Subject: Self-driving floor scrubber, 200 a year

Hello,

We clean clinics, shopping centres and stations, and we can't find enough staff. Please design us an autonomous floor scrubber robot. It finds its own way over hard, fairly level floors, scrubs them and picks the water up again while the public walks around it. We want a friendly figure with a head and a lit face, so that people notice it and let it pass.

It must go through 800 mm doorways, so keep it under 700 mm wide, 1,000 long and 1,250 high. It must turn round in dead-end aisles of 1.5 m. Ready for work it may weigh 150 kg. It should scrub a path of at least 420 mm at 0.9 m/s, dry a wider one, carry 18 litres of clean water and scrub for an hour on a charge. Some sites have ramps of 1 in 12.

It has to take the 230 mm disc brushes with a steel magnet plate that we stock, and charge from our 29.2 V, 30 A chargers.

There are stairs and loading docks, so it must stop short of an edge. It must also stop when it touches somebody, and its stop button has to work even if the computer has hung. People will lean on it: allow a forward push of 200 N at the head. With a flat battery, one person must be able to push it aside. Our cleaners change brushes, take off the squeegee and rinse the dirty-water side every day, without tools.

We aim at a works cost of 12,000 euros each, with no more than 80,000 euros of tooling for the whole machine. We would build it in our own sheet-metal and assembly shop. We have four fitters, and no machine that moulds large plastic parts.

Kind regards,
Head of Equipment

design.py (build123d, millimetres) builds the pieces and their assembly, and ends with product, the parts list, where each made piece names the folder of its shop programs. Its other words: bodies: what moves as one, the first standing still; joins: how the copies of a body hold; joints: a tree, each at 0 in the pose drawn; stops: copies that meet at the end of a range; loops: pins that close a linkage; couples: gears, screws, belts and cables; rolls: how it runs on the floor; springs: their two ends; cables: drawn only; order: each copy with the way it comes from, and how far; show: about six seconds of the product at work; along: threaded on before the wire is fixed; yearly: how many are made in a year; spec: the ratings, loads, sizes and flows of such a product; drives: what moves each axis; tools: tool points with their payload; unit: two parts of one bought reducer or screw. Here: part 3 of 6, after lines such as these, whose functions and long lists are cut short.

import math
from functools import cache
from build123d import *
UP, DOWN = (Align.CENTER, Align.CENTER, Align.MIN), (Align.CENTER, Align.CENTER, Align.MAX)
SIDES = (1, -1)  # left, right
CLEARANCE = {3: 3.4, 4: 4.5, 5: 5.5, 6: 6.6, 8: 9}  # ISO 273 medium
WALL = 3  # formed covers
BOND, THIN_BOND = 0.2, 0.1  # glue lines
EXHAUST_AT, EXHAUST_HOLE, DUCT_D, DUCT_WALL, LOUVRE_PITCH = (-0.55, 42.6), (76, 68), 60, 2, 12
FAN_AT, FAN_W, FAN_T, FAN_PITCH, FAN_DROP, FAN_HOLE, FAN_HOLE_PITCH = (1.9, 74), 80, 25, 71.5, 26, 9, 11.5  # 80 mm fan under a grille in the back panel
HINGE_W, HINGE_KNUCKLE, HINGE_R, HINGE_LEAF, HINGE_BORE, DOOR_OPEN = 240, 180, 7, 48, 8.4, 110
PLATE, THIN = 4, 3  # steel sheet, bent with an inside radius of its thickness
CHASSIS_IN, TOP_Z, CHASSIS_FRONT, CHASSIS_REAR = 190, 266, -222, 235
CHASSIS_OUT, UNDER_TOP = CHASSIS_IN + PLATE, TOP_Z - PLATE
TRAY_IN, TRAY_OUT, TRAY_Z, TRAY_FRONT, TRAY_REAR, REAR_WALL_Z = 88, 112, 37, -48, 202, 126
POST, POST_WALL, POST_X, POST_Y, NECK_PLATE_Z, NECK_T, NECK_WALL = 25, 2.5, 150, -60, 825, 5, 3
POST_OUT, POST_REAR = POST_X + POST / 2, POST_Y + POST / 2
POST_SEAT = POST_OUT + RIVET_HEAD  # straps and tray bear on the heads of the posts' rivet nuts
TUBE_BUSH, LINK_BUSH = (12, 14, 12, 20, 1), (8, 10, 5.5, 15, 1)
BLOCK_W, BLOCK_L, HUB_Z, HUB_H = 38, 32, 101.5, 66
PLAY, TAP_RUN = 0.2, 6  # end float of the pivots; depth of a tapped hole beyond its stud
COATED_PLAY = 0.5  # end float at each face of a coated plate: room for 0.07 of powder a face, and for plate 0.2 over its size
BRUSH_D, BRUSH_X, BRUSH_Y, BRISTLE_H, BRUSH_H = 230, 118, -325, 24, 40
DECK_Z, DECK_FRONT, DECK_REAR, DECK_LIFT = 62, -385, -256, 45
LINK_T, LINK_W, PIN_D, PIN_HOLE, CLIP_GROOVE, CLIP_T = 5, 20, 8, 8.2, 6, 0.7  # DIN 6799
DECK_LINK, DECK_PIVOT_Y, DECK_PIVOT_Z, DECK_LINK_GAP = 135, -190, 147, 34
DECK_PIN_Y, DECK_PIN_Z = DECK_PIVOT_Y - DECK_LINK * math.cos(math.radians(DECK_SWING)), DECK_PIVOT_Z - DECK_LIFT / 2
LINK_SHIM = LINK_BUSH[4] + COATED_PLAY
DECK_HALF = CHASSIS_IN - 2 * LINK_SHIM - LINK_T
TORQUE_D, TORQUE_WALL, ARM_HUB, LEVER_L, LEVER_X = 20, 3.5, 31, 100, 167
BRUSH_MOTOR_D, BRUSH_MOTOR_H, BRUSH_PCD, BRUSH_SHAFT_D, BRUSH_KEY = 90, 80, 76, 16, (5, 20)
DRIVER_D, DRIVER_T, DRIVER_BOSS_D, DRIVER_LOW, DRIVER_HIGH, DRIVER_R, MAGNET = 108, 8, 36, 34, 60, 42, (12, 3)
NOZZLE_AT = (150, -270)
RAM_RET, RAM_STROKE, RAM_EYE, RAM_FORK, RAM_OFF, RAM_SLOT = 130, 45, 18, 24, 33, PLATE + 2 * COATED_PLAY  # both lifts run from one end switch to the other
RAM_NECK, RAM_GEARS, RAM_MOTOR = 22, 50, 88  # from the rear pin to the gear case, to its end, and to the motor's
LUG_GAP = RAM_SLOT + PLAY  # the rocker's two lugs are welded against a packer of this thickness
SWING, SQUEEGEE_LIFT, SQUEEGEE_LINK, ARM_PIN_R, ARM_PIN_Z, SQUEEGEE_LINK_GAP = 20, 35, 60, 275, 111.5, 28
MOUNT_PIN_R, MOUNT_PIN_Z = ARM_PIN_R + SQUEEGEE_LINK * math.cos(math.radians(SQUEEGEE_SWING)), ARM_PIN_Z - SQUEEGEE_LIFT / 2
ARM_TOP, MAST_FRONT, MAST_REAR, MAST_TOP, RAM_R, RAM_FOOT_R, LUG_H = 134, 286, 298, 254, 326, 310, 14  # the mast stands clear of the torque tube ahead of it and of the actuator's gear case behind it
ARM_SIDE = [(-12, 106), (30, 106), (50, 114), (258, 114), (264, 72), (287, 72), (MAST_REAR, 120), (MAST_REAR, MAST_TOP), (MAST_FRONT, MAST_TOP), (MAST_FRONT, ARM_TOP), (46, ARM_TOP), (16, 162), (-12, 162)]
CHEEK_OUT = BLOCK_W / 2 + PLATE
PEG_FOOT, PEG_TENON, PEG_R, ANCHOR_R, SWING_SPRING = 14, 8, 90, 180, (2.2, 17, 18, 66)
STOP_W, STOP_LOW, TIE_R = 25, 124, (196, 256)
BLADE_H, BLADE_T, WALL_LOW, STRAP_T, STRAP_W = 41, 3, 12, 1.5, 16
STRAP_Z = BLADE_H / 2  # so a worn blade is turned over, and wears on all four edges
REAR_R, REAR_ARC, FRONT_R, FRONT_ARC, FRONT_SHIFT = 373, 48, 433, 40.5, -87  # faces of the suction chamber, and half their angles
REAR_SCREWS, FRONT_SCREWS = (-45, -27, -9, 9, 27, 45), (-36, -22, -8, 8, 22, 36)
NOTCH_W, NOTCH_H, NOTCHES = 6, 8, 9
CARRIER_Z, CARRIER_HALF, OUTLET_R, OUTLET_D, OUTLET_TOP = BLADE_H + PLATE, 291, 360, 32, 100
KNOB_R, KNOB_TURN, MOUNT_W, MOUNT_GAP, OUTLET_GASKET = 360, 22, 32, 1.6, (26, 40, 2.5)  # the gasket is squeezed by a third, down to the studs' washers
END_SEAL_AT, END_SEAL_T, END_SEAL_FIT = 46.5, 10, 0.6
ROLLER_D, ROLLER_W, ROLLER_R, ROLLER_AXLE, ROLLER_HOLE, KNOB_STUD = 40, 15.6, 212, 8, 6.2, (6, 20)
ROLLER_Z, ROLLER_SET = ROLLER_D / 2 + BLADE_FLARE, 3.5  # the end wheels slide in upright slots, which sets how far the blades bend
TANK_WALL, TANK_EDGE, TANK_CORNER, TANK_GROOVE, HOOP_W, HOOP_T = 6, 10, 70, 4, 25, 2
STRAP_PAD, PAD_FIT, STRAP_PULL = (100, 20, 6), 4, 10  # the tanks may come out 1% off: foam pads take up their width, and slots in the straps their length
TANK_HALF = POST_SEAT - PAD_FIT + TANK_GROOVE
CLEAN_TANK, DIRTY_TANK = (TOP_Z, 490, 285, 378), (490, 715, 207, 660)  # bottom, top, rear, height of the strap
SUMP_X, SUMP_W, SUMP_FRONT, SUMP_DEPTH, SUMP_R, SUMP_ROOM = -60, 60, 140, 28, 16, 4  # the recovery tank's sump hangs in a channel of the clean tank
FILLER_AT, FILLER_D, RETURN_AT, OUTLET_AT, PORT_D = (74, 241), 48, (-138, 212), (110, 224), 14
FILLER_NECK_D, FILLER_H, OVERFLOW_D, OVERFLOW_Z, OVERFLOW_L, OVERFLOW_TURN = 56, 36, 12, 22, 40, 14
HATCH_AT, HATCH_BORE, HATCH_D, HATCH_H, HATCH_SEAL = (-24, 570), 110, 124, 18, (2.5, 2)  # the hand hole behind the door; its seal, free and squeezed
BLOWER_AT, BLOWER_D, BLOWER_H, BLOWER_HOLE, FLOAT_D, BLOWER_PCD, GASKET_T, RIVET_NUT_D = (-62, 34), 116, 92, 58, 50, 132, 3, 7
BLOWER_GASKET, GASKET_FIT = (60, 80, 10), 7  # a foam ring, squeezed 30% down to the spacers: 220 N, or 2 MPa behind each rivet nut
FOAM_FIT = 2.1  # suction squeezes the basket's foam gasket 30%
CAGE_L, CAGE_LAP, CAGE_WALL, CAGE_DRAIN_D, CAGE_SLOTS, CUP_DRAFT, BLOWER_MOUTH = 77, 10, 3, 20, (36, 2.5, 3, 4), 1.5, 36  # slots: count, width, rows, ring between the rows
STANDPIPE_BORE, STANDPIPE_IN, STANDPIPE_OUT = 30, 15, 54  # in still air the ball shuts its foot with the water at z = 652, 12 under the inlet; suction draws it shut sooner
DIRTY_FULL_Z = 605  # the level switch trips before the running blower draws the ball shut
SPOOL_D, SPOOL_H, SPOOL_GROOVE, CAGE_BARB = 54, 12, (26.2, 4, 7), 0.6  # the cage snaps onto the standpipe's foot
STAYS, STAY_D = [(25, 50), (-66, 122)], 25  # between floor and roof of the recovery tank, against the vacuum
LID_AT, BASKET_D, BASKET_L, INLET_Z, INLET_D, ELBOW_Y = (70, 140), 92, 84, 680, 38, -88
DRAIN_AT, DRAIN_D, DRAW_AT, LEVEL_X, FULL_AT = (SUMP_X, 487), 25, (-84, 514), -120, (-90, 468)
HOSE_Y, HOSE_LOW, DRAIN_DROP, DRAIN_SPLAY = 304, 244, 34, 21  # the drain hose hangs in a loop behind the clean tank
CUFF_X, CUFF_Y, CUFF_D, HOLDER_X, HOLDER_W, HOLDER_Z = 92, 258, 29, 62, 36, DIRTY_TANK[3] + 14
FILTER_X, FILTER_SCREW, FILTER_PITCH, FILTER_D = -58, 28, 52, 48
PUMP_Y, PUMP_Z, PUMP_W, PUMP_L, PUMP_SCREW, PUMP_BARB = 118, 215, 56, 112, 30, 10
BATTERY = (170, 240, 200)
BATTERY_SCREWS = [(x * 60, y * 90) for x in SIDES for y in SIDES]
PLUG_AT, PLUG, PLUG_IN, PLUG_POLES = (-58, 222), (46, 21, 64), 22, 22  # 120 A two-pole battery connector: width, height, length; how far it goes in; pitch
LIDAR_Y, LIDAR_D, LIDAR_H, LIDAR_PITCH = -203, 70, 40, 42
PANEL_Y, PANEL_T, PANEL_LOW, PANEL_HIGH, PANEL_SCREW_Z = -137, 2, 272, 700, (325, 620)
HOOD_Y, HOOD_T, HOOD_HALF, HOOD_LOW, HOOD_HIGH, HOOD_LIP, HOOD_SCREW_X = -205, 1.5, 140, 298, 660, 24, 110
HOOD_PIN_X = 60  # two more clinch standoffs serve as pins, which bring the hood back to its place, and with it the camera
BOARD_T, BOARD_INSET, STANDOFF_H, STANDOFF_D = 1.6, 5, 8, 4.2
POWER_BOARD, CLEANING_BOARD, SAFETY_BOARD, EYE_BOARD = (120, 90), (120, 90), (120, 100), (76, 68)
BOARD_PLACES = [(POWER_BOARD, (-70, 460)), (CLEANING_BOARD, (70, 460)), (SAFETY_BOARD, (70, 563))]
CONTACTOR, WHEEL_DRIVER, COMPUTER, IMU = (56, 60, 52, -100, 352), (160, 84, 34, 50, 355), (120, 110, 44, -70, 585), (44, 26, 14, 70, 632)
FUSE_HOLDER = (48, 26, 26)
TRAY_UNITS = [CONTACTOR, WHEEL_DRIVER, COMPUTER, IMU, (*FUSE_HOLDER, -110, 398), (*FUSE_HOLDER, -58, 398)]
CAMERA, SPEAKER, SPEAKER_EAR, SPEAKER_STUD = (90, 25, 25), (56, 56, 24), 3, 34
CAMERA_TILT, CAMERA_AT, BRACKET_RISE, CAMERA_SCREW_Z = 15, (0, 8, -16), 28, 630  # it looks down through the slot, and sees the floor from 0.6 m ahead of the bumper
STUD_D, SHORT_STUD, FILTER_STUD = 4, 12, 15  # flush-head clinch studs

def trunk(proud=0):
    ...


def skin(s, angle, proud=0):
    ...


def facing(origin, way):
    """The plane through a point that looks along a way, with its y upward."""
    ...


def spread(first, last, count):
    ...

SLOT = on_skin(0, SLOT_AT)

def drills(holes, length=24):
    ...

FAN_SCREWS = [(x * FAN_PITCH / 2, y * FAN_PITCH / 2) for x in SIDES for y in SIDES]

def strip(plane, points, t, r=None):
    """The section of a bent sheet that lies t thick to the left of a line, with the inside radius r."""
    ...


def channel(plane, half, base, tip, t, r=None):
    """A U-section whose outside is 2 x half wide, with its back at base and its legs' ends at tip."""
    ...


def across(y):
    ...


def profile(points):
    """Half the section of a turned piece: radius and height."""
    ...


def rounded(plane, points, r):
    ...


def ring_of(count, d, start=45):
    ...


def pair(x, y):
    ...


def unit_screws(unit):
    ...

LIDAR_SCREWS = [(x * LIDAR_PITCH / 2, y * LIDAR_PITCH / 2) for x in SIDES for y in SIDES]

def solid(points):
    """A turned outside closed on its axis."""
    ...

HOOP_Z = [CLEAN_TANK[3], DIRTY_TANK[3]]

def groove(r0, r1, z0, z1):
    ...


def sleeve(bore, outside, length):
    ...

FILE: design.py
WIDTH_PLAY, ROD_SHIM = 1.6, (12.1, 18, 1)  # the bent chassis may come out this much wider or narrower; the rod's shims are picked to suit, from none to 2 thick
TORQUE_HALF = CHASSIS_IN - TUBE_BUSH[4] - WIDTH_PLAY / 2


def make_torque_tube():
    with BuildPart() as tube:
        with Locations(Plane.YZ):
            Cylinder(TORQUE_D / 2, 2 * TORQUE_HALF)
            Cylinder(TORQUE_D / 2 - TORQUE_WALL, 2 * TORQUE_HALF, mode=Mode.SUBTRACT)
        with Locations([Plane.YZ.offset(s * TORQUE_HALF) for s in SIDES]):
            Cylinder(TUBE_BUSH[1] / 2, 2 * (TUBE_BUSH[2] + 2), mode=Mode.SUBTRACT)
    return tube.part


def pin_outline(d, grip, head_d):
    """A clevis pin: its head bears on z = 0, and its clip lies a grip below."""
    r = d / 2 - 0.03
    return [(r - 0.6, -grip - 3), (r, -grip - 2.4), (r, 0), (head_d / 2, 0), (head_d / 2, 1.6), (head_d / 2 - 0.4, 2)]


LINK_GRIP, RAM_GRIP, ROCKER_GRIP = LINK_T + LINK_SHIM + PLATE + COATED_PLAY, RAM_EYE + PLAY, LUG_GAP + 2 * (PLATE + COATED_PLAY) + PLAY
HINGE_GRIP, ROD_GRIP = HINGE_W + PLAY, 2 * (CHASSIS_OUT + ROD_SHIM[2]) + PLAY
ROD_CLIP = (9, 1.1)


def clevis_pin(d, grip, groove_d, clip_t):
    with BuildPart() as pin:
        revolve(solid(pin_outline(d, grip, d + 4)), Axis.Z)
        revolve(groove(groove_d / 2, d, -grip - clip_t - 0.05, -grip), Axis.Z, mode=Mode.SUBTRACT)
    return pin.part


def make_link_pin():
    return clevis_pin(PIN_D, LINK_GRIP, CLIP_GROOVE, CLIP_T)


def make_actuator_pin():
    return clevis_pin(PIN_D, RAM_GRIP, CLIP_GROOVE, CLIP_T)


def make_rocker_pin():
    return clevis_pin(PIN_D, ROCKER_GRIP, CLIP_GROOVE, CLIP_T)


ROD_TIP, ROD_LEAD = 4, 0.6
LIFT_ROD, HINGE_ROD = (TUBE_BUSH[0] - 0.06, ROD_GRIP, *ROD_CLIP), (PIN_D, HINGE_GRIP, CLIP_GROOVE, CLIP_T)


def clipped_rod(d, grip, groove_d, clip_t):
    """A rod with an E-clip at each end."""
    with BuildPart() as rod:
        Cylinder(d / 2, grip + 2 * ROD_TIP)
        chamfer(rod.edges().filter_by(GeomType.CIRCLE), ROD_LEAD)
        for side in SIDES:
            revolve(groove(groove_d / 2, d, side * grip / 2, side * (grip / 2 + clip_t + 0.05)), Axis.Z, mode=Mode.SUBTRACT)
    return rod.part


def make_lift_rod():
    return clipped_rod(*LIFT_ROD)


def make_hinge_pin():
    return clipped_rod(*HINGE_ROD)


# The actuator's rear pin lies on the x axis, its rod points to +z, and its motor lies at -x
def make_actuator_housing():
    with BuildPart() as housing:
        with BuildSketch(Plane.XY.offset(RAM_NECK)):
            with Locations((-RAM_OFF / 2, 0)):
                SlotCenterToCenter(RAM_OFF, 38)
        extrude(amount=RAM_GEARS - RAM_NECK)
        fillet(housing.edges().filter_by(Plane.XY), 2.5)
        with Locations((-RAM_OFF, 0, RAM_GEARS)):
            Cylinder(16, RAM_MOTOR - RAM_GEARS, align=UP)
        with Locations((0, 0, RAM_GEARS)):
            Cylinder(13, RAM_RET - RAM_FORK - RAM_GEARS - 6, align=UP)
        Box(RAM_EYE, RAM_EYE, RAM_NECK, align=UP)
        with Locations((0, 0, RAM_NECK + 2)):
            Cylinder(RAM_EYE / 2 + 0.1, RAM_RET, align=UP, mode=Mode.SUBTRACT)
        with Locations(Plane.YZ):
            Cylinder(RAM_EYE / 2, RAM_EYE)
            Cylinder(PIN_HOLE / 2, RAM_EYE, mode=Mode.SUBTRACT)
        Box(RAM_SLOT, 2 * RAM_EYE, 2 * RAM_EYE, mode=Mode.SUBTRACT)
    return housing.part


def make_actuator_rod():
    with BuildPart() as rod:
        with Locations((0, 0, RAM_NECK + 2)):
            Cylinder(RAM_EYE / 2, RAM_RET - RAM_FORK - RAM_NECK - 2, align=UP)
        with Locations((0, 0, RAM_RET)):
            Box(RAM_EYE, RAM_EYE, RAM_FORK + 5, align=DOWN)
        with Locations(Plane.YZ * Pos(0, RAM_RET)):
            Cylinder(RAM_EYE / 2, RAM_EYE)
            Cylinder(PIN_HOLE / 2, RAM_EYE, mode=Mode.SUBTRACT)
            Box(2 * RAM_EYE, 2 * RAM_FORK, RAM_SLOT, mode=Mode.SUBTRACT)
    return rod.part


# ================================================================ brush deck
BRUSHES = pair(BRUSH_X, BRUSH_Y)
DECK_PINS = [(DECK_PIN_Y, DECK_PIN_Z), (DECK_PIN_Y, DECK_PIN_Z - DECK_LINK_GAP)]


def make_deck():
    top = DECK_PIN_Z + 11
    with BuildPart() as deck:
        extrude(channel(across(BRUSH_Y), DECK_HALF, DECK_Z, top, PLATE, 1.25 * PLATE), amount=100, both=True)
        with BuildSketch(Plane.YZ) as side:
            Polygon((DECK_FRONT, DECK_Z), (DECK_REAR, DECK_Z), (DECK_REAR, DECK_Z + 24), (DECK_PIN_Y + 16, top), (DECK_PIN_Y - 16, top), (DECK_FRONT, DECK_Z + 24), align=None)
            fillet(side.vertices().group_by(Axis.Y)[-1], 8)
            with Locations(DECK_PINS):
                Circle(PIN_HOLE / 2, mode=Mode.SUBTRACT)
        extrude(amount=DECK_HALF, both=True, mode=Mode.INTERSECT)
        with BuildSketch(Plane.XY.offset(DECK_Z)):
            with Locations(BRUSHES):
                Circle(20.1)  # the motor's pilot
                with Locations(ring_of(4, BRUSH_PCD)):
                    Circle(CLEARANCE[6] / 2)
            with Locations(pair(*NOZZLE_AT)):
                Circle(CLEARANCE[8] / 2)
        extrude(amount=PLATE, mode=Mode.SUBTRACT)
    return deck.part


MOTOR_FOOT = DECK_Z + PLATE


def make_brush_motor():
    top, r = MOTOR_FOOT + BRUSH_MOTOR_H, BRUSH_MOTOR_D / 2
    with BuildPart() as motor:
        revolve(profile([(8.1, DECK_Z + 0.5), (20, DECK_Z + 0.5), (20, MOTOR_FOOT), (r, MOTOR_FOOT), (r, MOTOR_FOOT + 34), (r - 2, MOTOR_FOOT + 36), (r - 2, top - 4), (r - 6, top), (0, top), (0, MOTOR_FOOT + 26), (28, MOTOR_FOOT + 26), (28, MOTOR_FOOT + 16), (8.1, MOTOR_FOOT + 16)]), Axis.Z)
        with Locations((0, 0, MOTOR_FOOT)), Locations(ring_of(4, BRUSH_PCD)):
            Cylinder(3, 12, align=UP, mode=Mode.SUBTRACT)
    return motor.part


BRUSH_KEY_Z, BRUSH_KEY_R = (DRIVER_LOW + DRIVER_HIGH) / 2, BRUSH_SHAFT_D / 2 - 3


def make_brush_shaft():
    with BuildPart() as shaft:
        r = BRUSH_SHAFT_D / 2 - 0.02
        revolve(solid([(r - 0.7, DRIVER_LOW + 0.5), (r, DRIVER_LOW + 1.2), (r, DRIVER_HIGH), (11, DRIVER_HIGH), (11, DECK_Z), (8, DECK_Z), (8, MOTOR_FOOT + 16.2), (27.5, MOTOR_FOOT + 16.2), (27.5, MOTOR_FOOT + 25.8)]), Axis.Z)
        with BuildSketch(Plane.XZ.offset(-BRUSH_KEY_R)), Locations((0, BRUSH_KEY_Z)):
            SlotOverall(BRUSH_KEY[1], BRUSH_KEY[0], rotation=90)
        extrude(amount=-5, mode=Mode.SUBTRACT)
        with Locations((0, 0, DRIVER_LOW)):
            Cylinder(3, 18, align=UP, mode=Mode.SUBTRACT)
    return shaft.part


DRIVER_TOP = BRUSH_H + DRIVER_T
DRIVER_OUTSIDE = [(DRIVER_BOSS_D / 2 - 1.5, DRIVER_LOW), (DRIVER_BOSS_D / 2, DRIVER_LOW + 1.5), (DRIVER_BOSS_D / 2, BRUSH_H), (DRIVER_D / 2, BRUSH_H), (DRIVER_D / 2, DRIVER_TOP), (DRIVER_BOSS_D / 2, DRIVER_TOP), (DRIVER_BOSS_D / 2, DRIVER_HIGH)]
DRIVER_PINS, DRIVER_MAGNETS = ring_of(3, 2 * DRIVER_R, 90), ring_of(3, 2 * DRIVER_R, 30)
DRIVER_KEYWAY, DOWEL_SEAT, MAGNET_SEAT = 2.3, PIN_D - 0.03, MAGNET[0] + 0.2
DRIVER_BORE = [(BRUSH_SHAFT_D / 2 + 0.5, DRIVER_HIGH), (BRUSH_SHAFT_D / 2, DRIVER_HIGH - 0.5), (BRUSH_SHAFT_D / 2, DRIVER_LOW)]


def make_brush_driver():
    with BuildPart() as driver:
        revolve(profile(DRIVER_OUTSIDE + DRIVER_BORE), Axis.Z)
        with BuildSketch():
            Rectangle(BRUSH_KEY[0], BRUSH_SHAFT_D / 2 + DRIVER_KEYWAY, align=(Align.CENTER, Align.MIN))
        extrude(amount=DRIVER_HIGH, mode=Mode.SUBTRACT)
        with Locations(DRIVER_PINS):
            Hole(DOWEL_SEAT / 2)
        with Locations((0, 0, BRUSH_H)), Locations(DRIVER_MAGNETS):
            Cylinder(MAGNET_SEAT / 2, MAGNET[1], align=UP, mode=Mode.SUBTRACT)
    return driver.part


def make_brush():
    with BuildPart() as brush:
        r = BRUSH_D / 2 - 8
        revolve(profile([(DRIVER_BOSS_D / 2 + 0.3, BRISTLE_H), (r, BRISTLE_H), (r, BRUSH_H - 4), (r - 6, BRUSH_H), (74, BRUSH_H), (70, BRUSH_H - 8), (57, BRUSH_H - 8), (55, BRUSH_H), (DRIVER_BOSS_D / 2 + 0.3, BRUSH_H)]), Axis.Z)
        with Locations(DRIVER_PINS):
            Hole(PIN_D / 2 + 0.3)
        with Locations(ring_of(8, 126, 0)):  # the solution runs from the trough to the floor
            Hole(3)
        for count, r, splay in ((40, BRUSH_D / 2 - 15, 8.5), (32, 88, 4), (26, 76, 1)):
            tuft = Solid.make_loft([Wire.make_circle(d / 2, Plane((x, 0, z))) for x, z, d in ((r + splay, 0, 13), (r, BRISTLE_H + 1, 8))])
            with PolarLocations(0, count):
                add(tuft)
    return brush.part


def make_nozzle():
    with BuildPart() as nozzle:
        revolve(profile([(1.5, -14), (3, -14), (3, -10), (4, -9), (4, 0), (7, 0), (7, 6), (6, 6), (6, 16), (1.5, 16)]), Axis.Z)
    return nozzle.part


# ================================================================ squeegee but for its end wheels; the origin lies on the floor under its pivot
ARM_PINS = [(ARM_PIN_R, ARM_PIN_Z), (ARM_PIN_R, ARM_PIN_Z - SQUEEGEE_LINK_GAP)]
MOUNT_PINS = [(MOUNT_PIN_R, MOUNT_PIN_Z), (MOUNT_PIN_R, MOUNT_PIN_Z - SQUEEGEE_LINK_GAP)]
MOUNT_Z, TIE_Z = CARRIER_Z + MOUNT_GAP + PLATE, ARM_SIDE[2][1] + 2


def make_arm_cheek():
    with BuildPart() as cheek:
        with BuildSketch(Plane.YZ) as side:
            Polygon(*ARM_SIDE, align=None)
            fillet(side.vertices().filter_by(lambda v: v.Y < MAST_TOP), 2)
            with Locations(ARM_PINS):
                Circle(PIN_HOLE / 2, mode=Mode.SUBTRACT)
        extrude(amount=PLATE / 2, both=True)
    return cheek.part


def make_peg_plate():
    with BuildPart() as plate:
        with BuildSketch(Plane.XY.offset(ARM_TOP)):
            with Locations((0, 132)):
                RectangleRounded(2 * CHEEK_OUT - PLATE, 164, 3)
            with Locations((0, PEG_R)):
                Rectangle(PLATE + 2 * PLAY, PEG_TENON + PLAY, mode=Mode.SUBTRACT)
        extrude(amount=PLATE)
    return plate.part


def make_arm_tie():
    """Closes the swing arm underneath, where the torque tube keeps the top open."""
    with BuildPart() as tie:
        with BuildSketch(Plane.XY.offset(TIE_Z)), Locations((0, sum(TIE_R) / 2)):
            RectangleRounded(BLOCK_W, TIE_R[1] - TIE_R[0], 2)
        extrude(amount=PLATE)
    return tie.part


def make_mast_cap():
    with BuildPart() as cap:
        extrude(rounded(Plane.XY.offset(MAST_TOP), [(-CHEEK_OUT, MAST_FRONT), (CHEEK_OUT, MAST_FRONT), (CHEEK_OUT, MAST_REAR + 6), (10, RAM_R + 13), (-10, RAM_R + 13), (-CHEEK_OUT, MAST_REAR + 6)], 2), amount=PLATE)
    return cap.part


def on_arc(r, angle, shift=0):
    return (r * math.sin(math.radians(angle)), shift + r * math.cos(math.radians(angle)))


KNOB_AT = on_arc(KNOB_R, KNOB_TURN)


def make_mount_plate():
    """It keeps the outlet and the hose. Swung to one side, that side's knob stands in the open; with both slackened, the squeegee slips forward out of the slots, drops, and is drawn out sideways."""
    inner, outer, end = KNOB_R - MOUNT_W / 2, KNOB_R + MOUNT_W / 2 + 5, KNOB_TURN + 3
    with BuildPart() as plate:
        with BuildSketch(Plane.XY.offset(MOUNT_Z - PLATE)):
            with BuildLine():
                Polyline((0, RAM_FOOT_R - 14), (12, RAM_FOOT_R - 14), (CHEEK_OUT, MOUNT_PIN_R - 17), (CHEEK_OUT, MOUNT_PIN_R - 8), on_arc(inner, 14))
                RadiusArc(on_arc(inner, 14), on_arc(inner, end), inner)
                Line(on_arc(inner, end), on_arc(outer, end))
                mirror(about=Plane.YZ)
                ThreePointArc(on_arc(outer, end), (0, outer), on_arc(outer, -end))
            make_face()
            with Locations((0, OUTLET_R)):
                Circle(OUTLET_D / 2 - 3, mode=Mode.SUBTRACT)
            with Locations(pair(KNOB_AT[0], KNOB_AT[1] - MOUNT_W / 2)):
                SlotCenterToCenter(MOUNT_W, CLEARANCE[6], rotation=90, mode=Mode.SUBTRACT)
        extrude(amount=PLATE)
    return plate.part


def make_mount_cheek():
    with BuildPart() as cheek:
        with BuildSketch(Plane.YZ) as side:
            Polygon((MOUNT_PIN_R - 16, MOUNT_Z), (MOUNT_PIN_R + 16, MOUNT_Z), (MOUNT_PIN_R + 10, MOUNT_PIN_Z + 10), (MOUNT_PIN_R - 10, MOUNT_PIN_Z + 10), align=None)
            fillet(side.vertices().group_by(Axis.Y)[-1], 6)
            with Locations(MOUNT_PINS):
                Circle(PIN_HOLE / 2, mode=Mode.SUBTRACT)
        extrude(amount=PLATE / 2, both=True)
    return cheek.part


def make_squeegee_carrier():
    edge, root, front, rear = CARRIER_HALF - 3 * PLATE, ROLLER_R - 14, FRONT_STRAP[0], REAR_STRAP[0] + STRAP_T
    with BuildPart() as carrier:
        with BuildSketch(Plane.XY.offset(BLADE_H)):
            with BuildLine():
                ends = [(edge, ROLLER_R + 14), (edge, ROLLER_R + 20), (CARRIER_HALF - 4, ROLLER_R + 26), on_arc(rear, REAR_ARC + 1)]
                nose = [on_arc(front, FRONT_ARC - 4, FRONT_SHIFT), (edge - 8, root), (edge, root), (edge, ROLLER_R + 14)]
                Polyline(*nose, *ends[1:])
                mirror(about=Plane.YZ)
                ThreePointArc(ends[-1], (0, rear), (-ends[-1][0], ends[-1][1]))
                ThreePointArc(nose[0], (0, FRONT_SHIFT + front), (-nose[0][0], nose[0][1]))
            make_face()
            with Locations((0, OUTLET_R)):
                Circle(OUTLET_D / 2 - 3, mode=Mode.SUBTRACT)
            with Locations(pair(*KNOB_AT)):
                Circle(KNOB_STUD[0] / 2, mode=Mode.SUBTRACT)
        extrude(amount=PLATE)
        ear = [(CARRIER_HALF, ROLLER_Z - 11), (CARRIER_HALF, CARRIER_Z), (edge, CARRIER_Z)]
        for points in (ear, [(-x, z) for x, z in ear[::-1]]):
            extrude(strip(across(ROLLER_R), points, PLATE, 1.25 * PLATE), amount=14, both=True)
        with BuildSketch(Plane.YZ), Locations((ROLLER_R, ROLLER_Z)):
            SlotCenterToCenter(ROLLER_SET, ROLLER_HOLE, rotation=90)
        extrude(amount=CARRIER_HALF, both=True, mode=Mode.SUBTRACT)
    return carrier.part


def radial(r, angle, shift, way):
    """The plane on a squeegee strip at the height of its screws: way is 1 if it looks back."""
    return facing((*on_arc(r, angle, shift), STRAP_Z), (*on_arc(way, angle), 0))


def rolled(r, t, half_angle, shift, low, high, screws, hole):
    """A strip rolled to the inside radius r."""
    with BuildPart() as band:
        with BuildSketch(Plane((0, shift, 0), x_dir=(*on_arc(1, half_angle), 0), z_dir=(*on_arc(1, half_angle + 90), 0))):
            Polygon((r, low), (r + t, low), (r + t, high), (r, high), align=None)
        revolve(axis=Axis((0, shift, 0), (0, 0, 1)), revolution_arc=2 * half_angle)
        add(drills([(radial(r, a, shift, 1), hole) for a in screws]), mode=Mode.SUBTRACT)
    return band.part


STRAP_SPAN = (STRAP_Z - STRAP_W / 2, STRAP_Z + STRAP_W / 2)
REAR_WALL = (REAR_R, PLATE, REAR_ARC, 0, WALL_LOW, BLADE_H, REAR_SCREWS, 4)
REAR_BLADE = (REAR_R + PLATE, BLADE_T, REAR_ARC, 0, 0, BLADE_H, REAR_SCREWS, 5)
REAR_STRAP = (REAR_BLADE[0] + BLADE_T, STRAP_T, REAR_ARC, 0, *STRAP_SPAN, REAR_SCREWS, 5)
FRONT_WALL = (FRONT_R - PLATE, PLATE, FRONT_ARC, FRONT_SHIFT, WALL_LOW, BLADE_H, FRONT_SCREWS, 4)
FRONT_BLADE = (FRONT_WALL[0] - BLADE_T, BLADE_T, FRONT_ARC, FRONT_SHIFT, 0, BLADE_H, FRONT_SCREWS, 5)
FRONT_STRAP = (FRONT_BLADE[0] - STRAP_T, STRAP_T, FRONT_ARC, FRONT_SHIFT, *STRAP_SPAN, FRONT_SCREWS, 5)
NOTCH_ANGLES = spread(8 - FRONT_ARC, FRONT_ARC - 8, NOTCHES)


def make_chamber_rear():
    return rolled(*REAR_WALL)


def make_chamber_front():
    return rolled(*FRONT_WALL)


def make_rear_blade():
    return rolled(*REAR_BLADE)


def make_front_blade():
    with BuildPart() as blade:
        add(rolled(*FRONT_BLADE))
        with Locations([radial(FRONT_BLADE[0], a, FRONT_SHIFT, 1) * Pos(0, s * STRAP_Z) for a in NOTCH_ANGLES for s in SIDES]):  # the lower ones let the water in
            Box(NOTCH_W, 2 * NOTCH_H, 20, mode=Mode.SUBTRACT)
    return blade.part


def make_rear_strap():
    return rolled(*REAR_STRAP)


def make_front_strap():
    return rolled(*FRONT_STRAP)


OUTLET_WALL = 1.5


def make_squeegee_outlet():
    return sleeve(OUTLET_D - 2 * OUTLET_WALL, OUTLET_D, OUTLET_TOP - MOUNT_Z)


def make_outlet_gasket():
    return sleeve(*OUTLET_GASKET)


def front_at(r):
    """How far from the pivot an arc about the front wall's centre crosses the end seal."""
    turn = math.radians(END_SEAL_AT)
    return FRONT_SHIFT * math.cos(turn) + math.sqrt(r**2 - (FRONT_SHIFT * math.sin(turn)) ** 2)


def make_end_seal():
    """Closes an end of the suction chamber, from the carrier down to the floor and from blade to blade; x runs outward from the pivot."""
    front, rear = (front_at(FRONT_R) - END_SEAL_FIT, front_at(FRONT_WALL[0])), (REAR_R + END_SEAL_FIT, REAR_BLADE[0])
    with BuildPart() as seal:
        with BuildSketch():
            Polygon((front[1], 0), (rear[1], 0), (rear[1], WALL_LOW), (rear[0], WALL_LOW), (rear[0], BLADE_H), (front[0], BLADE_H), (front[0], WALL_LOW), (front[1], WALL_LOW), align=None)
        extrude(amount=END_SEAL_T / 2, both=True)
    return seal.part


ROLLER = [(ROLLER_D / 2 - 2.5, 0), (ROLLER_D / 2, 2.5), (ROLLER_D / 2, ROLLER_W - 2.5), (ROLLER_D / 2 - 2.5, ROLLER_W)]
ROLLER_BORE = ROLLER_AXLE + 0.2


def make_squeegee_wheel():
    with BuildPart() as wheel:
        revolve(solid(ROLLER), Axis.Z)
        Hole(ROLLER_BORE / 2)
    return wheel.part


def make_star_knob():
    with BuildPart() as knob:
        with BuildSketch(Plane.XY.offset(10)) as star:
            Circle(16)
            with PolarLocations(18.5, 7):
                Circle(5, mode=Mode.SUBTRACT)
            fillet(star.vertices(), 1.5)
        extrude(amount=10)
        Cylinder(7, 10, align=UP)
        Cylinder(KNOB_STUD[0] / 2, 14, align=UP, mode=Mode.SUBTRACT)
    return knob.part


# ================================================================ tanks and water
def sump(more):
    """The sump, larger all round by so much, as it runs out of the back."""
    floor = DIRTY_TANK[0] - SUMP_DEPTH - more
    with BuildPart() as trough:
        with BuildSketch(Plane.XY.offset(floor)), Locations((SUMP_X, SUMP_FRONT - more)):
            RectangleRounded(SUMP_W + 2 * more, 200, SUMP_R + more, align=(Align.CENTER, Align.MIN))
        extrude(amount=2 * SUMP_DEPTH)
        fillet(trough.edges().group_by(Axis.Z)[0], TANK_EDGE + more)
    return trough.part


def sharp_edges(body):
    """The edges at which two faces meet at an angle."""
    return [edge for edge in body.edges() for a, b in [[face for face in body.faces() if edge in face.edges()]] if a.normal_at(edge @ 0.5).dot(b.normal_at(edge @ 0.5)) < 0.9]


def tank_plan(z, rear, inset, groove_depth=0):
    with BuildSketch(Plane.XY.offset(z)) as plan:
        with Locations((0, POST_REAR + inset)):
            Rectangle(2 * (TANK_HALF - inset - groove_depth), rear - POST_REAR - 2 * inset - groove_depth, align=(Align.CENTER, Align.MIN))
        fillet(plan.vertices().group_by(Axis.Y)[-1], TANK_CORNER - inset - groove_depth)
        fillet(plan.vertices().group_by(Axis.Y)[0], TANK_EDGE + TANK_GROOVE - inset)
    return plan.sketch


def tank_body(size, inset=0):
    """Two lobes, and between them the groove for the strap. Where the tanks meet, the upper one has the sump and the lower one its channel."""
    low, high, rear, middle = size
    gap, joint_z = HOOP_W / 2 - 1.6, DIRTY_TANK[0]
    with BuildPart() as tank:
        for z0, z1 in ((low, middle - gap), (middle + gap, high)):
            with BuildPart() as lobe:
                extrude(tank_plan(z0 + inset, rear, inset), amount=z1 - z0 - 2 * inset)
                if z0 == joint_z:
                    add(sump(-inset))
                    split(bisect_by=across(rear - inset))
                    root = [e for e in lobe.edges() if abs((e @ 0.5).Z - z0 - inset) < 0.01 and abs((e @ 0.5).X - SUMP_X) <= SUMP_W / 2 and SUMP_FRONT <= (e @ 0.5).Y < rear - inset - 1]
                    fillet(root, SUMP_ROOM + inset)
                if z1 == joint_z:
                    add(sump(SUMP_ROOM + inset), mode=Mode.SUBTRACT)
                fillet(sharp_edges(lobe.part), TANK_EDGE - inset)
        extrude(tank_plan(middle - 30, rear, inset, TANK_GROOVE), amount=60)
    return tank.part


def looking(x, y, z, way):
    return Plane((x, y, z), z_dir=way)


ABOVE, BELOW, AHEAD, BEHIND = (0, 0, 1), (0, 0, -1), (0, -1, 0), (0, 1, 0)
FILLER, RETURN_PORT, OUTLET_PORT = looking(*FILLER_AT, CLEAN_TANK[1], ABOVE), looking(*RETURN_AT, CLEAN_TANK[1], ABOVE), looking(*OUTLET_AT, TOP_Z, BELOW)
BLOWER, LID = (Plane.XY.shift_origin((*place, 0)).offset(DIRTY_TANK[1]) for place in (BLOWER_AT, LID_AT))
INLET = facing((LID_AT[0], POST_REAR, INLET_Z), AHEAD)
DRAIN_PORT, DRAW_PORT, HATCH = (facing((x, DIRTY_TANK[2], z), BEHIND) for x, z in (DRAIN_AT, DRAW_AT, HATCH_AT))
LEVEL_SWITCHES = [facing((x, POST_REAR, z), AHEAD) for x, z in ((LEVEL_X, CLEAN_TANK[0] + 50), (LEVEL_X, DIRTY_FULL_Z), FULL_AT)]  # clean water low, dirty water full, clean water full
BLOWER_SCREWS = ring_of(3, BLOWER_PCD, 30)
CLEAN_HOLES = [(FILLER, FILLER_NECK_D), (RETURN_PORT, PORT_D), (OUTLET_PORT, PORT_D), *((plane, PORT_D) for plane in LEVEL_SWITCHES[::2])]
DIRTY_HOLES = [(BLOWER, BLOWER_HOLE), (LID, BASKET_D + 2), (INLET, INLET_D), (HATCH, HATCH_D), (DRAIN_PORT, DRAIN_D), (DRAW_PORT, PORT_D), (LEVEL_SWITCHES[1], PORT_D), *((looking(*p, DIRTY_TANK[1], ABOVE), STAY_D) for p in STAYS), *((BLOWER.shift_origin(BLOWER.from_local_coords(p)), RIVET_NUT_D) for p in BLOWER_SCREWS)]


def tank(size, holes):
    with BuildPart() as shell:
        add(tank_body(size))
        add(tank_body(size, TANK_WALL), mode=Mode.SUBTRACT)
        add(drills(holes, 2 * TANK_WALL + 2), mode=Mode.SUBTRACT)
    return shell.part


def make_clean_tank():
    return tank(CLEAN_TANK, CLEAN_HOLES)


def make_recovery_tank():
    return tank(DIRTY_TANK, DIRTY_HOLES)


STAY_L = DIRTY_TANK[1] - DIRTY_TANK[0] - TANK_WALL

def make_tank_stay():
    """It goes in through the roof, stands on the floor, and is welded in all round."""
    with BuildPart() as stay:
        Cylinder(STAY_D / 2, STAY_L, align=DOWN)
    return stay.part


def make_hatch_neck():
    """Welded into the recovery tank's rear wall. A hand goes in here to wipe out the tank and to pull off the float's cage."""
    bore, r = HATCH_BORE / 2, HATCH_D / 2
    with BuildPart() as neck:
        revolve(profile([(bore, -TANK_WALL), (r, -TANK_WALL), (r, 0), (r + 6, 0), (r + 6, 3), (r, 3), (r, HATCH_H), (bore, HATCH_H)]), Axis.Z)
    return neck.part


def make_hatch_seal():
    return sleeve(HATCH_BORE, HATCH_D, HATCH_SEAL[0])


def make_hatch_cap():
    """z = 0 is its inside, on the seal."""
    with BuildPart() as cap:
        with BuildSketch(Plane.XY.offset(3)):
            Circle(HATCH_D / 2 + 5)
            with PolarLocations(HATCH_D / 2 + 9, 18):  # flutes for the fingers
                Circle(6, mode=Mode.SUBTRACT)
        extrude(amount=-HATCH_H)
        Cylinder(HATCH_D / 2, HATCH_H, align=DOWN, mode=Mode.SUBTRACT)
    return cap.part


def make_strap_pad():
    with BuildPart() as pad:
        Box(*STRAP_PAD, align=DOWN)
    return pad.part


FILTER_STUDS, HOLDER_STUDS = [FILTER_X + s * FILTER_SCREW for s in SIDES], [HOLDER_X + s * HOLDER_W / 4 for s in SIDES]
STRAP_FACE = DIRTY_TANK[2] - TANK_GROOVE + HOOP_T


def hoop(size, studs=()):
    out, rear, end = POST_SEAT + HOOP_T, size[2] - TANK_GROOVE + HOOP_T, POST_Y - POST / 2 - STRAP_PULL / 2
    with BuildPart() as strap:
        extrude(strip(Plane.XY, [(out, end), (out, rear), (-out, rear), (-out, end)], HOOP_T, TANK_CORNER - TANK_GROOVE), amount=HOOP_W / 2, both=True)
        with BuildSketch(Plane.YZ), Locations((POST_Y, 0)):
            SlotCenterToCenter(STRAP_PULL, CLEARANCE[5])
        extrude(amount=out, both=True, mode=Mode.SUBTRACT)
        for x in studs:
            add(drills([(facing((x, rear, 0), BEHIND), STUD_D)]), mode=Mode.SUBTRACT)
    return strap.part


def make_lower_strap():
    return hoop(CLEAN_TANK)


def make_upper_strap():
    return hoop(DIRTY_TANK, FILTER_STUDS + HOLDER_STUDS)


def make_hose_holder():
    """Holds the drain hose's cuff upright, above the water in the tank."""
    x, near, far, root, tip = CUFF_X, HOLDER_X - HOLDER_W / 2, HOLDER_X + HOLDER_W / 2, STRAP_FACE + 20, CUFF_Y + 11
    with BuildPart() as holder:
        with Locations((HOLDER_X, 0)):
            add(extrude(strip(Plane.YZ, [(root, HOLDER_Z + HOOP_T), (STRAP_FACE, HOLDER_Z + HOOP_T), (STRAP_FACE, HOOP_Z[1] - 10)], HOOP_T), amount=HOLDER_W / 2, both=True, mode=Mode.PRIVATE))
        with BuildSketch(Plane.XY.offset(HOLDER_Z)):
            Polygon((near, root), (far, root), (far, root + 10), (x + 24, CUFF_Y - 18), (x + 24, tip), (x - 24, tip), (near, root + 26), align=None)
            fillet(vertices().filter_by(lambda v: v.Y > root + 1), 4)
            with Locations((x, CUFF_Y)):
                Circle(CUFF_D / 2 + 0.2, mode=Mode.SUBTRACT)
                Rectangle(CUFF_D - 1.2, CUFF_D, align=(Align.CENTER, Align.MIN), mode=Mode.SUBTRACT)
        extrude(amount=HOOP_T)
        add(drills([(facing((at, STRAP_FACE, HOOP_Z[1]), BEHIND), CLEARANCE[4]) for at in HOLDER_STUDS]), mode=Mode.SUBTRACT)
    return holder.part


def make_drain_cuff():
    r = CUFF_D / 2
    with BuildPart() as cuff:
        revolve(profile([(10.5, -40), (DRAIN_D / 2, -40), (DRAIN_D / 2, -14), (r, -14), (r, 0), (r + 3.5, 0), (r + 3.5, 4), (r, 4), (r, 26), (r + 1.5, 26), (r + 1.5, 38), (0, 38), (0, 32), (10.5, 32)]), Axis.Z)
    return cuff.part


def make_blower_gasket():
    return sleeve(*BLOWER_GASKET)


def tapered(r, z, draft):
    """The radius of a moulded cup at the level z under its rim."""
    return r + z * math.tan(math.radians(draft))


def windows(count, width, top, inside, depth):
    """Slots that run down a cup's wall and out through the edge of its floor, so that the mould draws straight."""
    foot = tapered(width / 2, depth + top, 1)
    with BuildPart() as slots:
        for k in range(count):
            with BuildSketch(Plane(Rot(Z=360 * k / count) * Plane.YZ.offset(inside).location)):
                Polygon((-width / 2, top), (-foot, -depth), (foot, -depth), (width / 2, top), align=None)
            extrude(amount=30)
    return slots.part


def make_float_cage():
    """A lint screen round the ball. It snaps onto the standpipe's foot, z = 0, and comes out through the hatch with the ball in it."""
    bore, (count, width, rows, ring), (_, low, high) = SPOOL_D / 2 + 0.2, CAGE_SLOTS, SPOOL_GROOVE
    barb_r, outside, floor = SPOOL_D / 2 - CAGE_BARB, bore + CAGE_WALL, CAGE_WALL - CAGE_L
    pitch = -floor / rows
    bead = [(bore, high + 0.1), (barb_r, high - 1.2), (barb_r, low + 1.2), (bore, low - 0.1)]
    with BuildPart() as cage:
        revolve(profile([(CAGE_DRAIN_D / 2, -CAGE_L), (outside, -CAGE_L), (outside, CAGE_LAP), (bore, CAGE_LAP), *bead, (bore, floor), (CAGE_DRAIN_D / 2, floor)]), Axis.Z)
        with Locations([(0, 0, -2 - k * pitch) for k in range(rows)]), PolarLocations(bore, count):
            Box(3 * CAGE_WALL, width, pitch - ring, align=DOWN, mode=Mode.SUBTRACT)
        with Locations((0, 0, -2)), PolarLocations(bore, count // 6):  # every sixth slot runs out, and parts the rim into fingers
            Box(3 * CAGE_WALL, width, CAGE_LAP + 2, align=UP, mode=Mode.SUBTRACT)
    return cage.part


STANDPIPE = [(SPOOL_D / 2 - 1.5, 0), (SPOOL_D / 2, 2.5), (SPOOL_D / 2, SPOOL_H), (BLOWER_MOUTH / 2, SPOOL_H), (BLOWER_MOUTH / 2, STANDPIPE_IN + STANDPIPE_OUT)]


def make_standpipe():
    """Bonded into the blower's mouth, it brings the ball's seat down under the inlet."""
    with BuildPart() as pipe:
        revolve(solid(STANDPIPE), Axis.Z)
        revolve(groove(SPOOL_GROOVE[0], SPOOL_D, *SPOOL_GROOVE[1:]), Axis.Z, mode=Mode.SUBTRACT)
        Hole(STANDPIPE_BORE / 2)
    return pipe.part


def make_float_ball():
    with BuildPart() as ball:
        Sphere(FLOAT_D / 2)
    return ball.part


BLOWER_OUT, MUFFLER_L = Plane((30, BLOWER_D / 2 + 14, 42), z_dir=BEHIND), 110


def make_blower():
    with BuildPart() as blower:
        with BuildSketch():
            Circle(BLOWER_D / 2 + 2)
            with Locations(BLOWER_SCREWS):
                Circle(11)
                Circle(CLEARANCE[5] / 2, mode=Mode.SUBTRACT)
            Circle((BLOWER_MOUTH + BOND) / 2, mode=Mode.SUBTRACT)
        extrude(amount=5)
        r = BLOWER_D / 2
        revolve(profile([(BLOWER_MOUTH / 2 + BOND / 2, 5), (r, 5), (r, 58), (r - 12, 66), (38, 66), (38, BLOWER_H - 4), (34, BLOWER_H), (0, BLOWER_H), (0, 22), (STANDPIPE_BORE / 2, 22), (STANDPIPE_BORE / 2, STANDPIPE_IN), (BLOWER_MOUTH / 2 + BOND / 2, STANDPIPE_IN)]), Axis.Z)
        with Locations(BLOWER_OUT):
            Cylinder(18, 60, align=DOWN)
            Cylinder(15, 40, align=DOWN, mode=Mode.SUBTRACT)
        with Locations((0, 0, BLOWER_H - 15)), PolarLocations(38, 16):  # the motor's own cooling air
            Box(8, 6, 14, mode=Mode.SUBTRACT)
    return blower.part


def make_muffler():
    r = DUCT_D / 2 - DUCT_WALL - BOND / 2
    with BuildPart() as muffler:
        revolve(profile([(17.95, -14), (21, -14), (21, 0), (r, 6), (r, MUFFLER_L - 1), (r - 1, MUFFLER_L), (15, MUFFLER_L), (15, 0), (17.95, 0)]), Axis.Z)
    return muffler.part


def make_exhaust_duct():
    """Leads the wet air from the muffler out through the door, where its louvres turn it down."""
    start = facing(Vector(MUFFLER_SEAT.origin) + Vector(0, MUFFLER_L - 20, 0), BEHIND)
    with BuildPart() as duct_body:
        with BuildSketch(start):
            Circle(DUCT_D / 2)
            Circle(DUCT_D / 2 - DUCT_WALL, mode=Mode.SUBTRACT)
        extrude(amount=140)
        with BuildPart():
            for k in range(-2, 3):
                with Locations(Pos(skin(*EXHAUST_AT) + Vector(0, -0.35 * k * LOUVRE_PITCH, k * LOUVRE_PITCH - 4)) * Rot(X=-25)):
                    Box(2 * DUCT_D, 30, DUCT_WALL)
            with Locations(start):
                Cylinder(DUCT_D / 2 - 1, 140, align=UP, mode=Mode.INTERSECT)
        add(trunk(BOND + WALL), mode=Mode.INTERSECT)
    return duct_body.part


BASKET_WALL, BASKET_LIP, BASKET_SLOTS = 2, 2.5, (18, 3, -65)  # slots: count, width, top
EAR_W, EAR_REACH, FENCE_GAP, FENCE_H = 44, 16, 1.5, 18
BASKET_HOLLOW = [(tapered(BASKET_D / 2 - BASKET_WALL + 0.2, z, CUP_DRAFT), z) for z in (BASKET_WALL - BASKET_L, BASKET_LIP)]


def basket_mouth():
    """The inlet's spout points in here."""
    return Solid.make_cylinder(INLET_D / 2 + 2, BASKET_D, Plane.XZ.shift_origin((0, 0, INLET_Z - DIRTY_TANK[1] - FOAM_FIT)))


def make_debris_basket():
    """It is lifted by its ear. The fence under the ear drops behind the tank's rear wall, so the basket seats only with its mouth within 4 degrees of the spout."""
    r, fence = BASKET_D / 2 + 0.2, DIRTY_TANK[2] + FENCE_GAP - LID_AT[1]
    with BuildPart() as basket:
        revolve(solid([(tapered(r, -BASKET_L, CUP_DRAFT), -BASKET_L), (r, 0), (r + 8, 0), (r + 8, BASKET_LIP)]), Axis.Z)
        with BuildSketch():
            RectangleRounded(EAR_W + 8, fence + EAR_REACH, 8, align=(Align.CENTER, Align.MIN))
        extrude(amount=BASKET_LIP)
        with BuildSketch(), Locations((0, fence)):
            Rectangle(EAR_W, BASKET_LIP, align=(Align.CENTER, Align.MIN))
        extrude(amount=-FENCE_H, taper=1)
        revolve(solid(BASKET_HOLLOW), Axis.Z, mode=Mode.SUBTRACT)
        add([windows(*BASKET_SLOTS, r - 16, BASKET_L), basket_mouth()], mode=Mode.SUBTRACT)
    return basket.part


def make_basket_gasket():
    return sleeve(BASKET_D + 0.2, BASKET_D + 17, GASKET_T)


LID_R, LID_SEAL = BASKET_D / 2 - 2.3, (82, 3, -7)  # O-ring: bore, cord, level
LID_OUTSIDE = [(LID_R - 1.5, -14), (LID_R, -12), (LID_R, 0), (LID_R + 12, 0), (LID_R + 12, 7), (LID_R + 10, 9)]
LID_GROOVE = (LID_SEAL[0] / 2 + 0.5, LID_SEAL[2] - 2, LID_SEAL[2] + 2)


def make_tank_lid():
    with BuildPart() as lid:
        revolve(solid(LID_OUTSIDE), Axis.Z)
        revolve(groove(LID_GROOVE[0], BASKET_D, *LID_GROOVE[1:]), Axis.Z, mode=Mode.SUBTRACT)
    return lid.part


def make_lid_seal():
    with BuildPart() as seal:
        Torus((LID_SEAL[0] + LID_SEAL[1]) / 2, LID_SEAL[1] / 2)
    return seal.part


OVERFLOW = Plane((0, 0, OVERFLOW_Z), z_dir=Vector(1, 0, 0).rotate(Axis.Z, OVERFLOW_TURN))


def make_filler_neck():
    """Spun into the clean tank; what is poured in too much leaves by its spout, and a tube takes it to the floor."""
    r, lip = FILLER_NECK_D / 2, FILLER_H - TANK_WALL
    with BuildPart() as neck:
        revolve(solid([(r, -TANK_WALL), (r, 0), (r + 4, 0), (r + 4, 3), (r, 3), (r, FILLER_H)]), Axis.Z)
        with Locations(OVERFLOW):
            Cylinder(OVERFLOW_D / 2, OVERFLOW_L, align=UP)
            Cylinder(OVERFLOW_D / 2 - 1, OVERFLOW_L, align=UP, mode=Mode.SUBTRACT)
        revolve(solid([(r - 3, -TANK_WALL), (r - 3, lip), (FILLER_D / 2, lip), (FILLER_D / 2, FILLER_H)]), Axis.Z, mode=Mode.SUBTRACT)
    return neck.part


def make_filler_cap():
    r = FILLER_D / 2
    with BuildPart() as cap:
        revolve(profile([(r - 4, -12), (r - 1, -12), (r + 0.7, -TANK_WALL - 1.5), (r, -TANK_WALL - 0.3), (r, 0), (r + 5, 0), (r + 5, 9), (r + 2, 12), (1, 12), (1, 8), (r - 4, 8)]), Axis.Z)
    return cap.part


def make_tank_fitting(d, barb_d):
    """A hose barb whose boss is spun into a tank's wall."""
    with BuildPart() as fitting:
        bore = barb_d / 2 - 2
        revolve(profile([(bore, -TANK_WALL), (d / 2, -TANK_WALL), (d / 2, 0), (d / 2 + 2.5, 0), (d / 2 + 2.5, 3), (barb_d / 2, 3), (barb_d / 2, 12), (barb_d / 2 + 0.7, 12), (barb_d / 2 - 0.5, 18), (bore, 18)]), Axis.Z)
    return fitting.part


SPOUT_L = LID_AT[1] - BASKET_D / 2 - POST_REAR - 8  # water and debris fly on into the basket, and the air turns off in the gap
ELBOW_OUT, ELBOW_DROP, BARB_L = POST_REAR - ELBOW_Y, 50, 28


def barb(d, shoulder_d):
    """The end of an elbow for a hose of this bore."""
    r = d / 2
    with BuildPart() as end:
        revolve(profile([(r - 2.5, 0), (shoulder_d / 2, 0), (shoulder_d / 2, 3), (r, 3), (r, 20), (r + 0.7, 20), (r - 0.5, BARB_L), (r - 2.5, BARB_L)]), Axis.Z)
    return end.part


def make_inlet_elbow():
    with BuildPart() as elbow:
        Cylinder(INLET_D / 2 + 5, 3, align=UP)
        for r, mode in ((INLET_D / 2, Mode.ADD), (INLET_D / 2 - 3, Mode.SUBTRACT)):
            with BuildLine(Plane.YZ) as way:
                FilletPolyline((0, -SPOUT_L), (0, ELBOW_OUT), (-ELBOW_DROP, ELBOW_OUT), radius=26)
            with BuildSketch(Plane.XY.offset(-SPOUT_L)):
                Circle(r)
            sweep(path=way.wire(), mode=mode)
        with Locations(looking(0, -ELBOW_DROP, ELBOW_OUT, AHEAD)):
            add(barb(OUTLET_D, INLET_D))
    return elbow.part


def make_drain_barb():
    """An elbow whose boss is spun into the tank's wall; its barb points down behind the clean tank."""
    out = HOSE_Y - DIRTY_TANK[2]
    with BuildPart() as elbow:
        Cylinder(DRAIN_D / 2 + 2.5, 3, align=UP)
        for r, mode in ((DRAIN_D / 2, Mode.ADD), (DRAIN_D / 2 - 2, Mode.SUBTRACT)):
            with BuildLine(Plane.YZ) as way:
                FilletPolyline((0, -TANK_WALL), (0, out), (-DRAIN_DROP, out), radius=20)
            with BuildSketch(Plane.XY.offset(-TANK_WALL)):
                Circle(r)
            sweep(path=way.wire(), mode=mode)
        with Locations(looking(0, -DRAIN_DROP, out, AHEAD)):
            add(barb(DRAIN_D, DRAIN_D + 4))
    return elbow.part


def make_level_switch():
    r, bead = PORT_D / 2, -TANK_WALL - 0.3  # the grommet's bead snaps in behind the tank's wall
    with BuildPart() as switch:
        revolve(solid([(6.5, -60), (6.5, -22), (4, -20), (4, -12), (r - 1, -11), (r + 0.5, bead - 1), (r, bead), (r, 0), (11, 0), (11, 6), (4, 6), (4, 12)]), Axis.Z)
    return switch.part


FILTER_FOOT, FILTER_Y = 6, FILTER_D / 2 + 8  # from the strap to the bowls' axes


def make_filter_set():
    with BuildPart() as filters:
        Box(2 * FILTER_SCREW + 24, 18, FILTER_FOOT, align=UP)
        with Locations((0, 28, FILTER_FOOT)):
            Box(2 * FILTER_SCREW + 24, 40, 3, align=DOWN)
        with Locations((0, 56, FILTER_Y)):
            Box(3 * FILTER_PITCH, 24, 2 * FILTER_Y - 6)
        with Locations([Plane((k * FILTER_PITCH, 44, FILTER_Y), z_dir=(0, -1, 0)) for k in (-1, 0, 1)]):
            Cylinder(FILTER_D / 2, 30, align=UP)
        with Locations(pair(FILTER_SCREW, 0)):
            Cylinder(CLEARANCE[4] / 2, FILTER_FOOT, align=UP, mode=Mode.SUBTRACT)
    return filters.part


def make_pump():
    with BuildPart() as pump:
        with BuildSketch(across(-PUMP_L / 2)):
            RectangleRounded(PUMP_W, PUMP_W, 10)
        extrude(amount=-42)
        with Locations(across(0)):
            Cylinder(24, PUMP_L)
        Box(PUMP_W, 2 * PUMP_SCREW + 16, 16)
        with Locations(across(0)):  # a barb at each end
            Cylinder(4, PUMP_L + 2 * PUMP_BARB)
        with Locations([Plane((x * PUMP_W / 2, y * PUMP_SCREW, 0), z_dir=(x, 0, 0)) for x in SIDES for y in SIDES]):
            Cylinder(5 / 2, 10, align=DOWN, mode=Mode.SUBTRACT)
    return pump.part


def unit(size, screws=None):
    """The case of a bought unit, standing on the face that has its M4 holes."""
    with BuildPart() as case:
        with BuildSketch():
            RectangleRounded(size[0], size[1], 4)
        extrude(amount=size[2])
        chamfer(case.edges().group_by(Axis.Z)[-1], 1.5)
        with Locations(screws or unit_screws(size)):
            Cylinder(2, 9, align=UP, mode=Mode.SUBTRACT)
    return case.part


VALVE, STRAINER = (40, 26, 28), (48, 34, 36)


def make_solenoid_valve():
    with BuildPart() as valve:
        add(unit(VALVE))
        with Locations((0, 0, VALVE[2])):
            Cylinder(12, 26, align=UP)
    return valve.part


def make_strainer():
    with BuildPart() as strainer:
        add(unit(STRAINER))
        with Locations(Plane((0, 0, STRAINER[2]))):
            Cylinder(15, 34, align=UP)
    return strainer.part


# ================================================================ electrics
PLUG_SEAT = facing((PLUG_AT[0], BATTERY[1] / 2, PLUG_AT[1] - TRAY_Z - THIN), BEHIND)


def make_battery():
    """It has no open terminals: its connector is sunk in its rear face."""
    with BuildPart() as battery:
        with BuildSketch():
            RectangleRounded(*BATTERY[:2], 8)
        extrude(amount=BATTERY[2])
        chamfer(battery.edges().filter_by(Plane.XY), 3)
        with Locations(PLUG_SEAT):
            Box(PLUG[0] - 0.04, PLUG[1] - 0.04, PLUG_IN, align=DOWN, mode=Mode.SUBTRACT)
        with Locations(BATTERY_SCREWS):
            Cylinder(3, 12, align=UP, mode=Mode.SUBTRACT)
    return battery.part


def make_battery_plug():
    with BuildPart() as plug:
        with Locations((0, 0, -PLUG_IN)):
            Box(*PLUG, align=UP)
        with Locations([(x, 0, PLUG[2] - PLUG_IN - k * 6) for x, _ in pair(PLUG[0] / 2, 0) for k in (1, 2, 3)]):  # its grip
            Box(3, PLUG[1], 3, mode=Mode.SUBTRACT)
    return plug.part


def make_fan():
    """It stands on z = 0 and blows toward -z; its blades are left off"""
    with BuildPart() as fan:
        with BuildSketch():
            RectangleRounded(FAN_W, FAN_W, 4)
            Circle(FAN_W / 2 - 2, mode=Mode.SUBTRACT)
            with Locations(FAN_SCREWS):
                Circle(CLEARANCE[4] / 2, mode=Mode.SUBTRACT)
        extrude(amount=FAN_T)
        Cylinder(15, FAN_T, align=UP)
        with BuildSketch(Plane.XY.offset(FAN_T)):  # its finger guard
            for r in (30, 22):
                Circle(r + 0.8)
                Circle(r - 0.8, mode=Mode.SUBTRACT)
            with PolarLocations(0, 2, 45, 180):
                Rectangle(FAN_W - 2, 2)
        extrude(amount=-2)
    return fan.part


def make_fuse_holder():
    return unit(FUSE_HOLDER)


def make_contactor():
    with BuildPart() as contactor:
        add(unit((*CONTACTOR[:2], 10)))
        Cylinder(CONTACTOR[0] / 2 - 12, CONTACTOR[2] - 10, align=UP)
        with Locations(pair(9, 0)):
            Cylinder(3, CONTACTOR[2], align=UP)
    return contactor.part


def finned(size):
    with BuildPart() as case:
        add(unit(size))
        with Locations((0, 0, size[2])), GridLocations(10, 0, int(size[0] / 10) - 2, 1):
            Box(6, size[1], 12, mode=Mode.SUBTRACT)
    return case.part


def make_wheel_driver():
    return finned(WHEEL_DRIVER)


def make_computer():
    return finned(COMPUTER)


def make_inertial_unit():
    return unit(IMU)


def make_depth_camera():
    with BuildPart() as camera:
        add(unit(CAMERA))
        with Locations([(x, 0, CAMERA[2]) for x in (-28, -8, 28)]):
            Cylinder(5, 2, mode=Mode.SUBTRACT)
    return camera.part


def make_speaker():
    with BuildPart() as speaker:
        for size, height in ((SPEAKER[:2], SPEAKER[2]), ((2 * SPEAKER_STUD + 12, 20), SPEAKER_EAR)):
            with BuildSketch():
                RectangleRounded(*size, 4)
            extrude(amount=height)
        Cone(23, 8, 8, align=UP, mode=Mode.SUBTRACT)  # it speaks down through the chin
        with Locations(pair(SPEAKER_STUD, 0)):
            Cylinder(CLEARANCE[4] / 2, SPEAKER_EAR, align=UP, mode=Mode.SUBTRACT)
    return speaker.part


def make_lidar():
    with BuildPart() as lidar:
        r = LIDAR_D / 2
        revolve(solid([(r - 6, -LIDAR_H), (r - 3, 3 - LIDAR_H), (r - 3, -19), (r, -18), (r, 0)]), Axis.Z)
        with Locations(LIDAR_SCREWS):
            Cylinder(3 / 2, 8, align=DOWN, mode=Mode.SUBTRACT)
    return lidar.part


def board_holes(size):
    return [(x * (size[0] / 2 - BOARD_INSET), y * (size[1] / 2 - BOARD_INSET)) for x in SIDES for y in SIDES]


def board(size):
    with BuildPart() as laminate:
        with BuildSketch():
            RectangleRounded(*size, 2)
            with Locations(board_holes(size)):
                Circle(3.2 / 2, mode=Mode.SUBTRACT)
        extrude(amount=BOARD_T)
    return laminate.part


def make_power_board():
    return board(POWER_BOARD)


def make_cleaning_board():
    return board(CLEANING_BOARD)


def make_safety_board():
    return board(SAFETY_BOARD)


def make_eye_board():
    return board(EYE_BOARD)


TRAY_STANDOFFS = [(x + dx, z + dz) for size, (x, z) in BOARD_PLACES for dx, dz in board_holes(size)]
TRAY_UNIT_SCREWS = [(u[3] + dx, u[4]) for u in TRAY_UNITS for dx, _ in unit_screws(u)]
HOOD_SCREWS = [*pair(HOOD_SCREW_X, HOOD_LOW - HOOD_LIP + 9), *pair(HOOD_SCREW_X, HOOD_HIGH + HOOD_LIP - 9)]
HOOD_PINS = pair(HOOD_PIN_X, HOOD_SCREWS[-1][1])
CLINCH_HOLE, CAMERA_Z = 5.4, round(SLOT.origin.Z)
CAMERA_SEAT = facing(SLOT.from_local_coords(CAMERA_AT), Vector(AHEAD).rotate(Axis.X, CAMERA_TILT)).offset(-CAMERA[2])
CAMERA_SCREWS = [(x, CAMERA_SCREW_Z) for x, _ in unit_screws(CAMERA)]


def make_camera_bracket():
    foot, knee = (tuple(CAMERA_SEAT.from_local_coords((0, up)))[1:] for up in (-CAMERA[1] / 2, BRACKET_RISE))
    with BuildPart() as bracket:
        extrude(strip(Plane.YZ, [(HOOD_Y - PANEL_T, CAMERA_SCREW_Z + 8), (HOOD_Y - PANEL_T, knee[1]), knee, foot], PANEL_T), amount=CAMERA[0] / 2, both=True)
        holes = [*(facing((x, HOOD_Y, z), AHEAD) for x, z in CAMERA_SCREWS), *(CAMERA_SEAT.shift_origin(CAMERA_SEAT.from_local_coords(p)) for p in unit_screws(CAMERA))]
        add(drills([(plane, CLEARANCE[4]) for plane in holes], 3 * PANEL_T), mode=Mode.SUBTRACT)
    return bracket.part


def make_electronics_tray():
    with BuildPart() as tray:
        extrude(channel(Plane.XY.offset(PANEL_LOW), POST_SEAT + PANEL_T, PANEL_Y, POST_REAR - 2, PANEL_T), amount=PANEL_HIGH - PANEL_LOW, dir=(0, 0, 1))
        with BuildSketch(Plane.YZ):
            with Locations([(POST_Y, z) for z in HOOP_Z]):  # room for the tank straps
                RectangleRounded(2 * POST, HOOP_W + 8, 4)
            with Locations([(POST_Y, z) for z in PANEL_SCREW_Z]):
                Circle(CLEARANCE[5] / 2)
        extrude(amount=2 * POST_OUT, both=True, mode=Mode.SUBTRACT)
        with BuildSketch(across(PANEL_Y)):
            for places, d in ((TRAY_STANDOFFS, STANDOFF_D), (TRAY_UNIT_SCREWS, CLEARANCE[4]), (HOOD_SCREWS, CLINCH_HOLE), (HOOD_PINS, STANDOFF_D)):
                with Locations(places):
                    Circle(d / 2)
        extrude(amount=-PANEL_T, mode=Mode.SUBTRACT)
    return tray.part
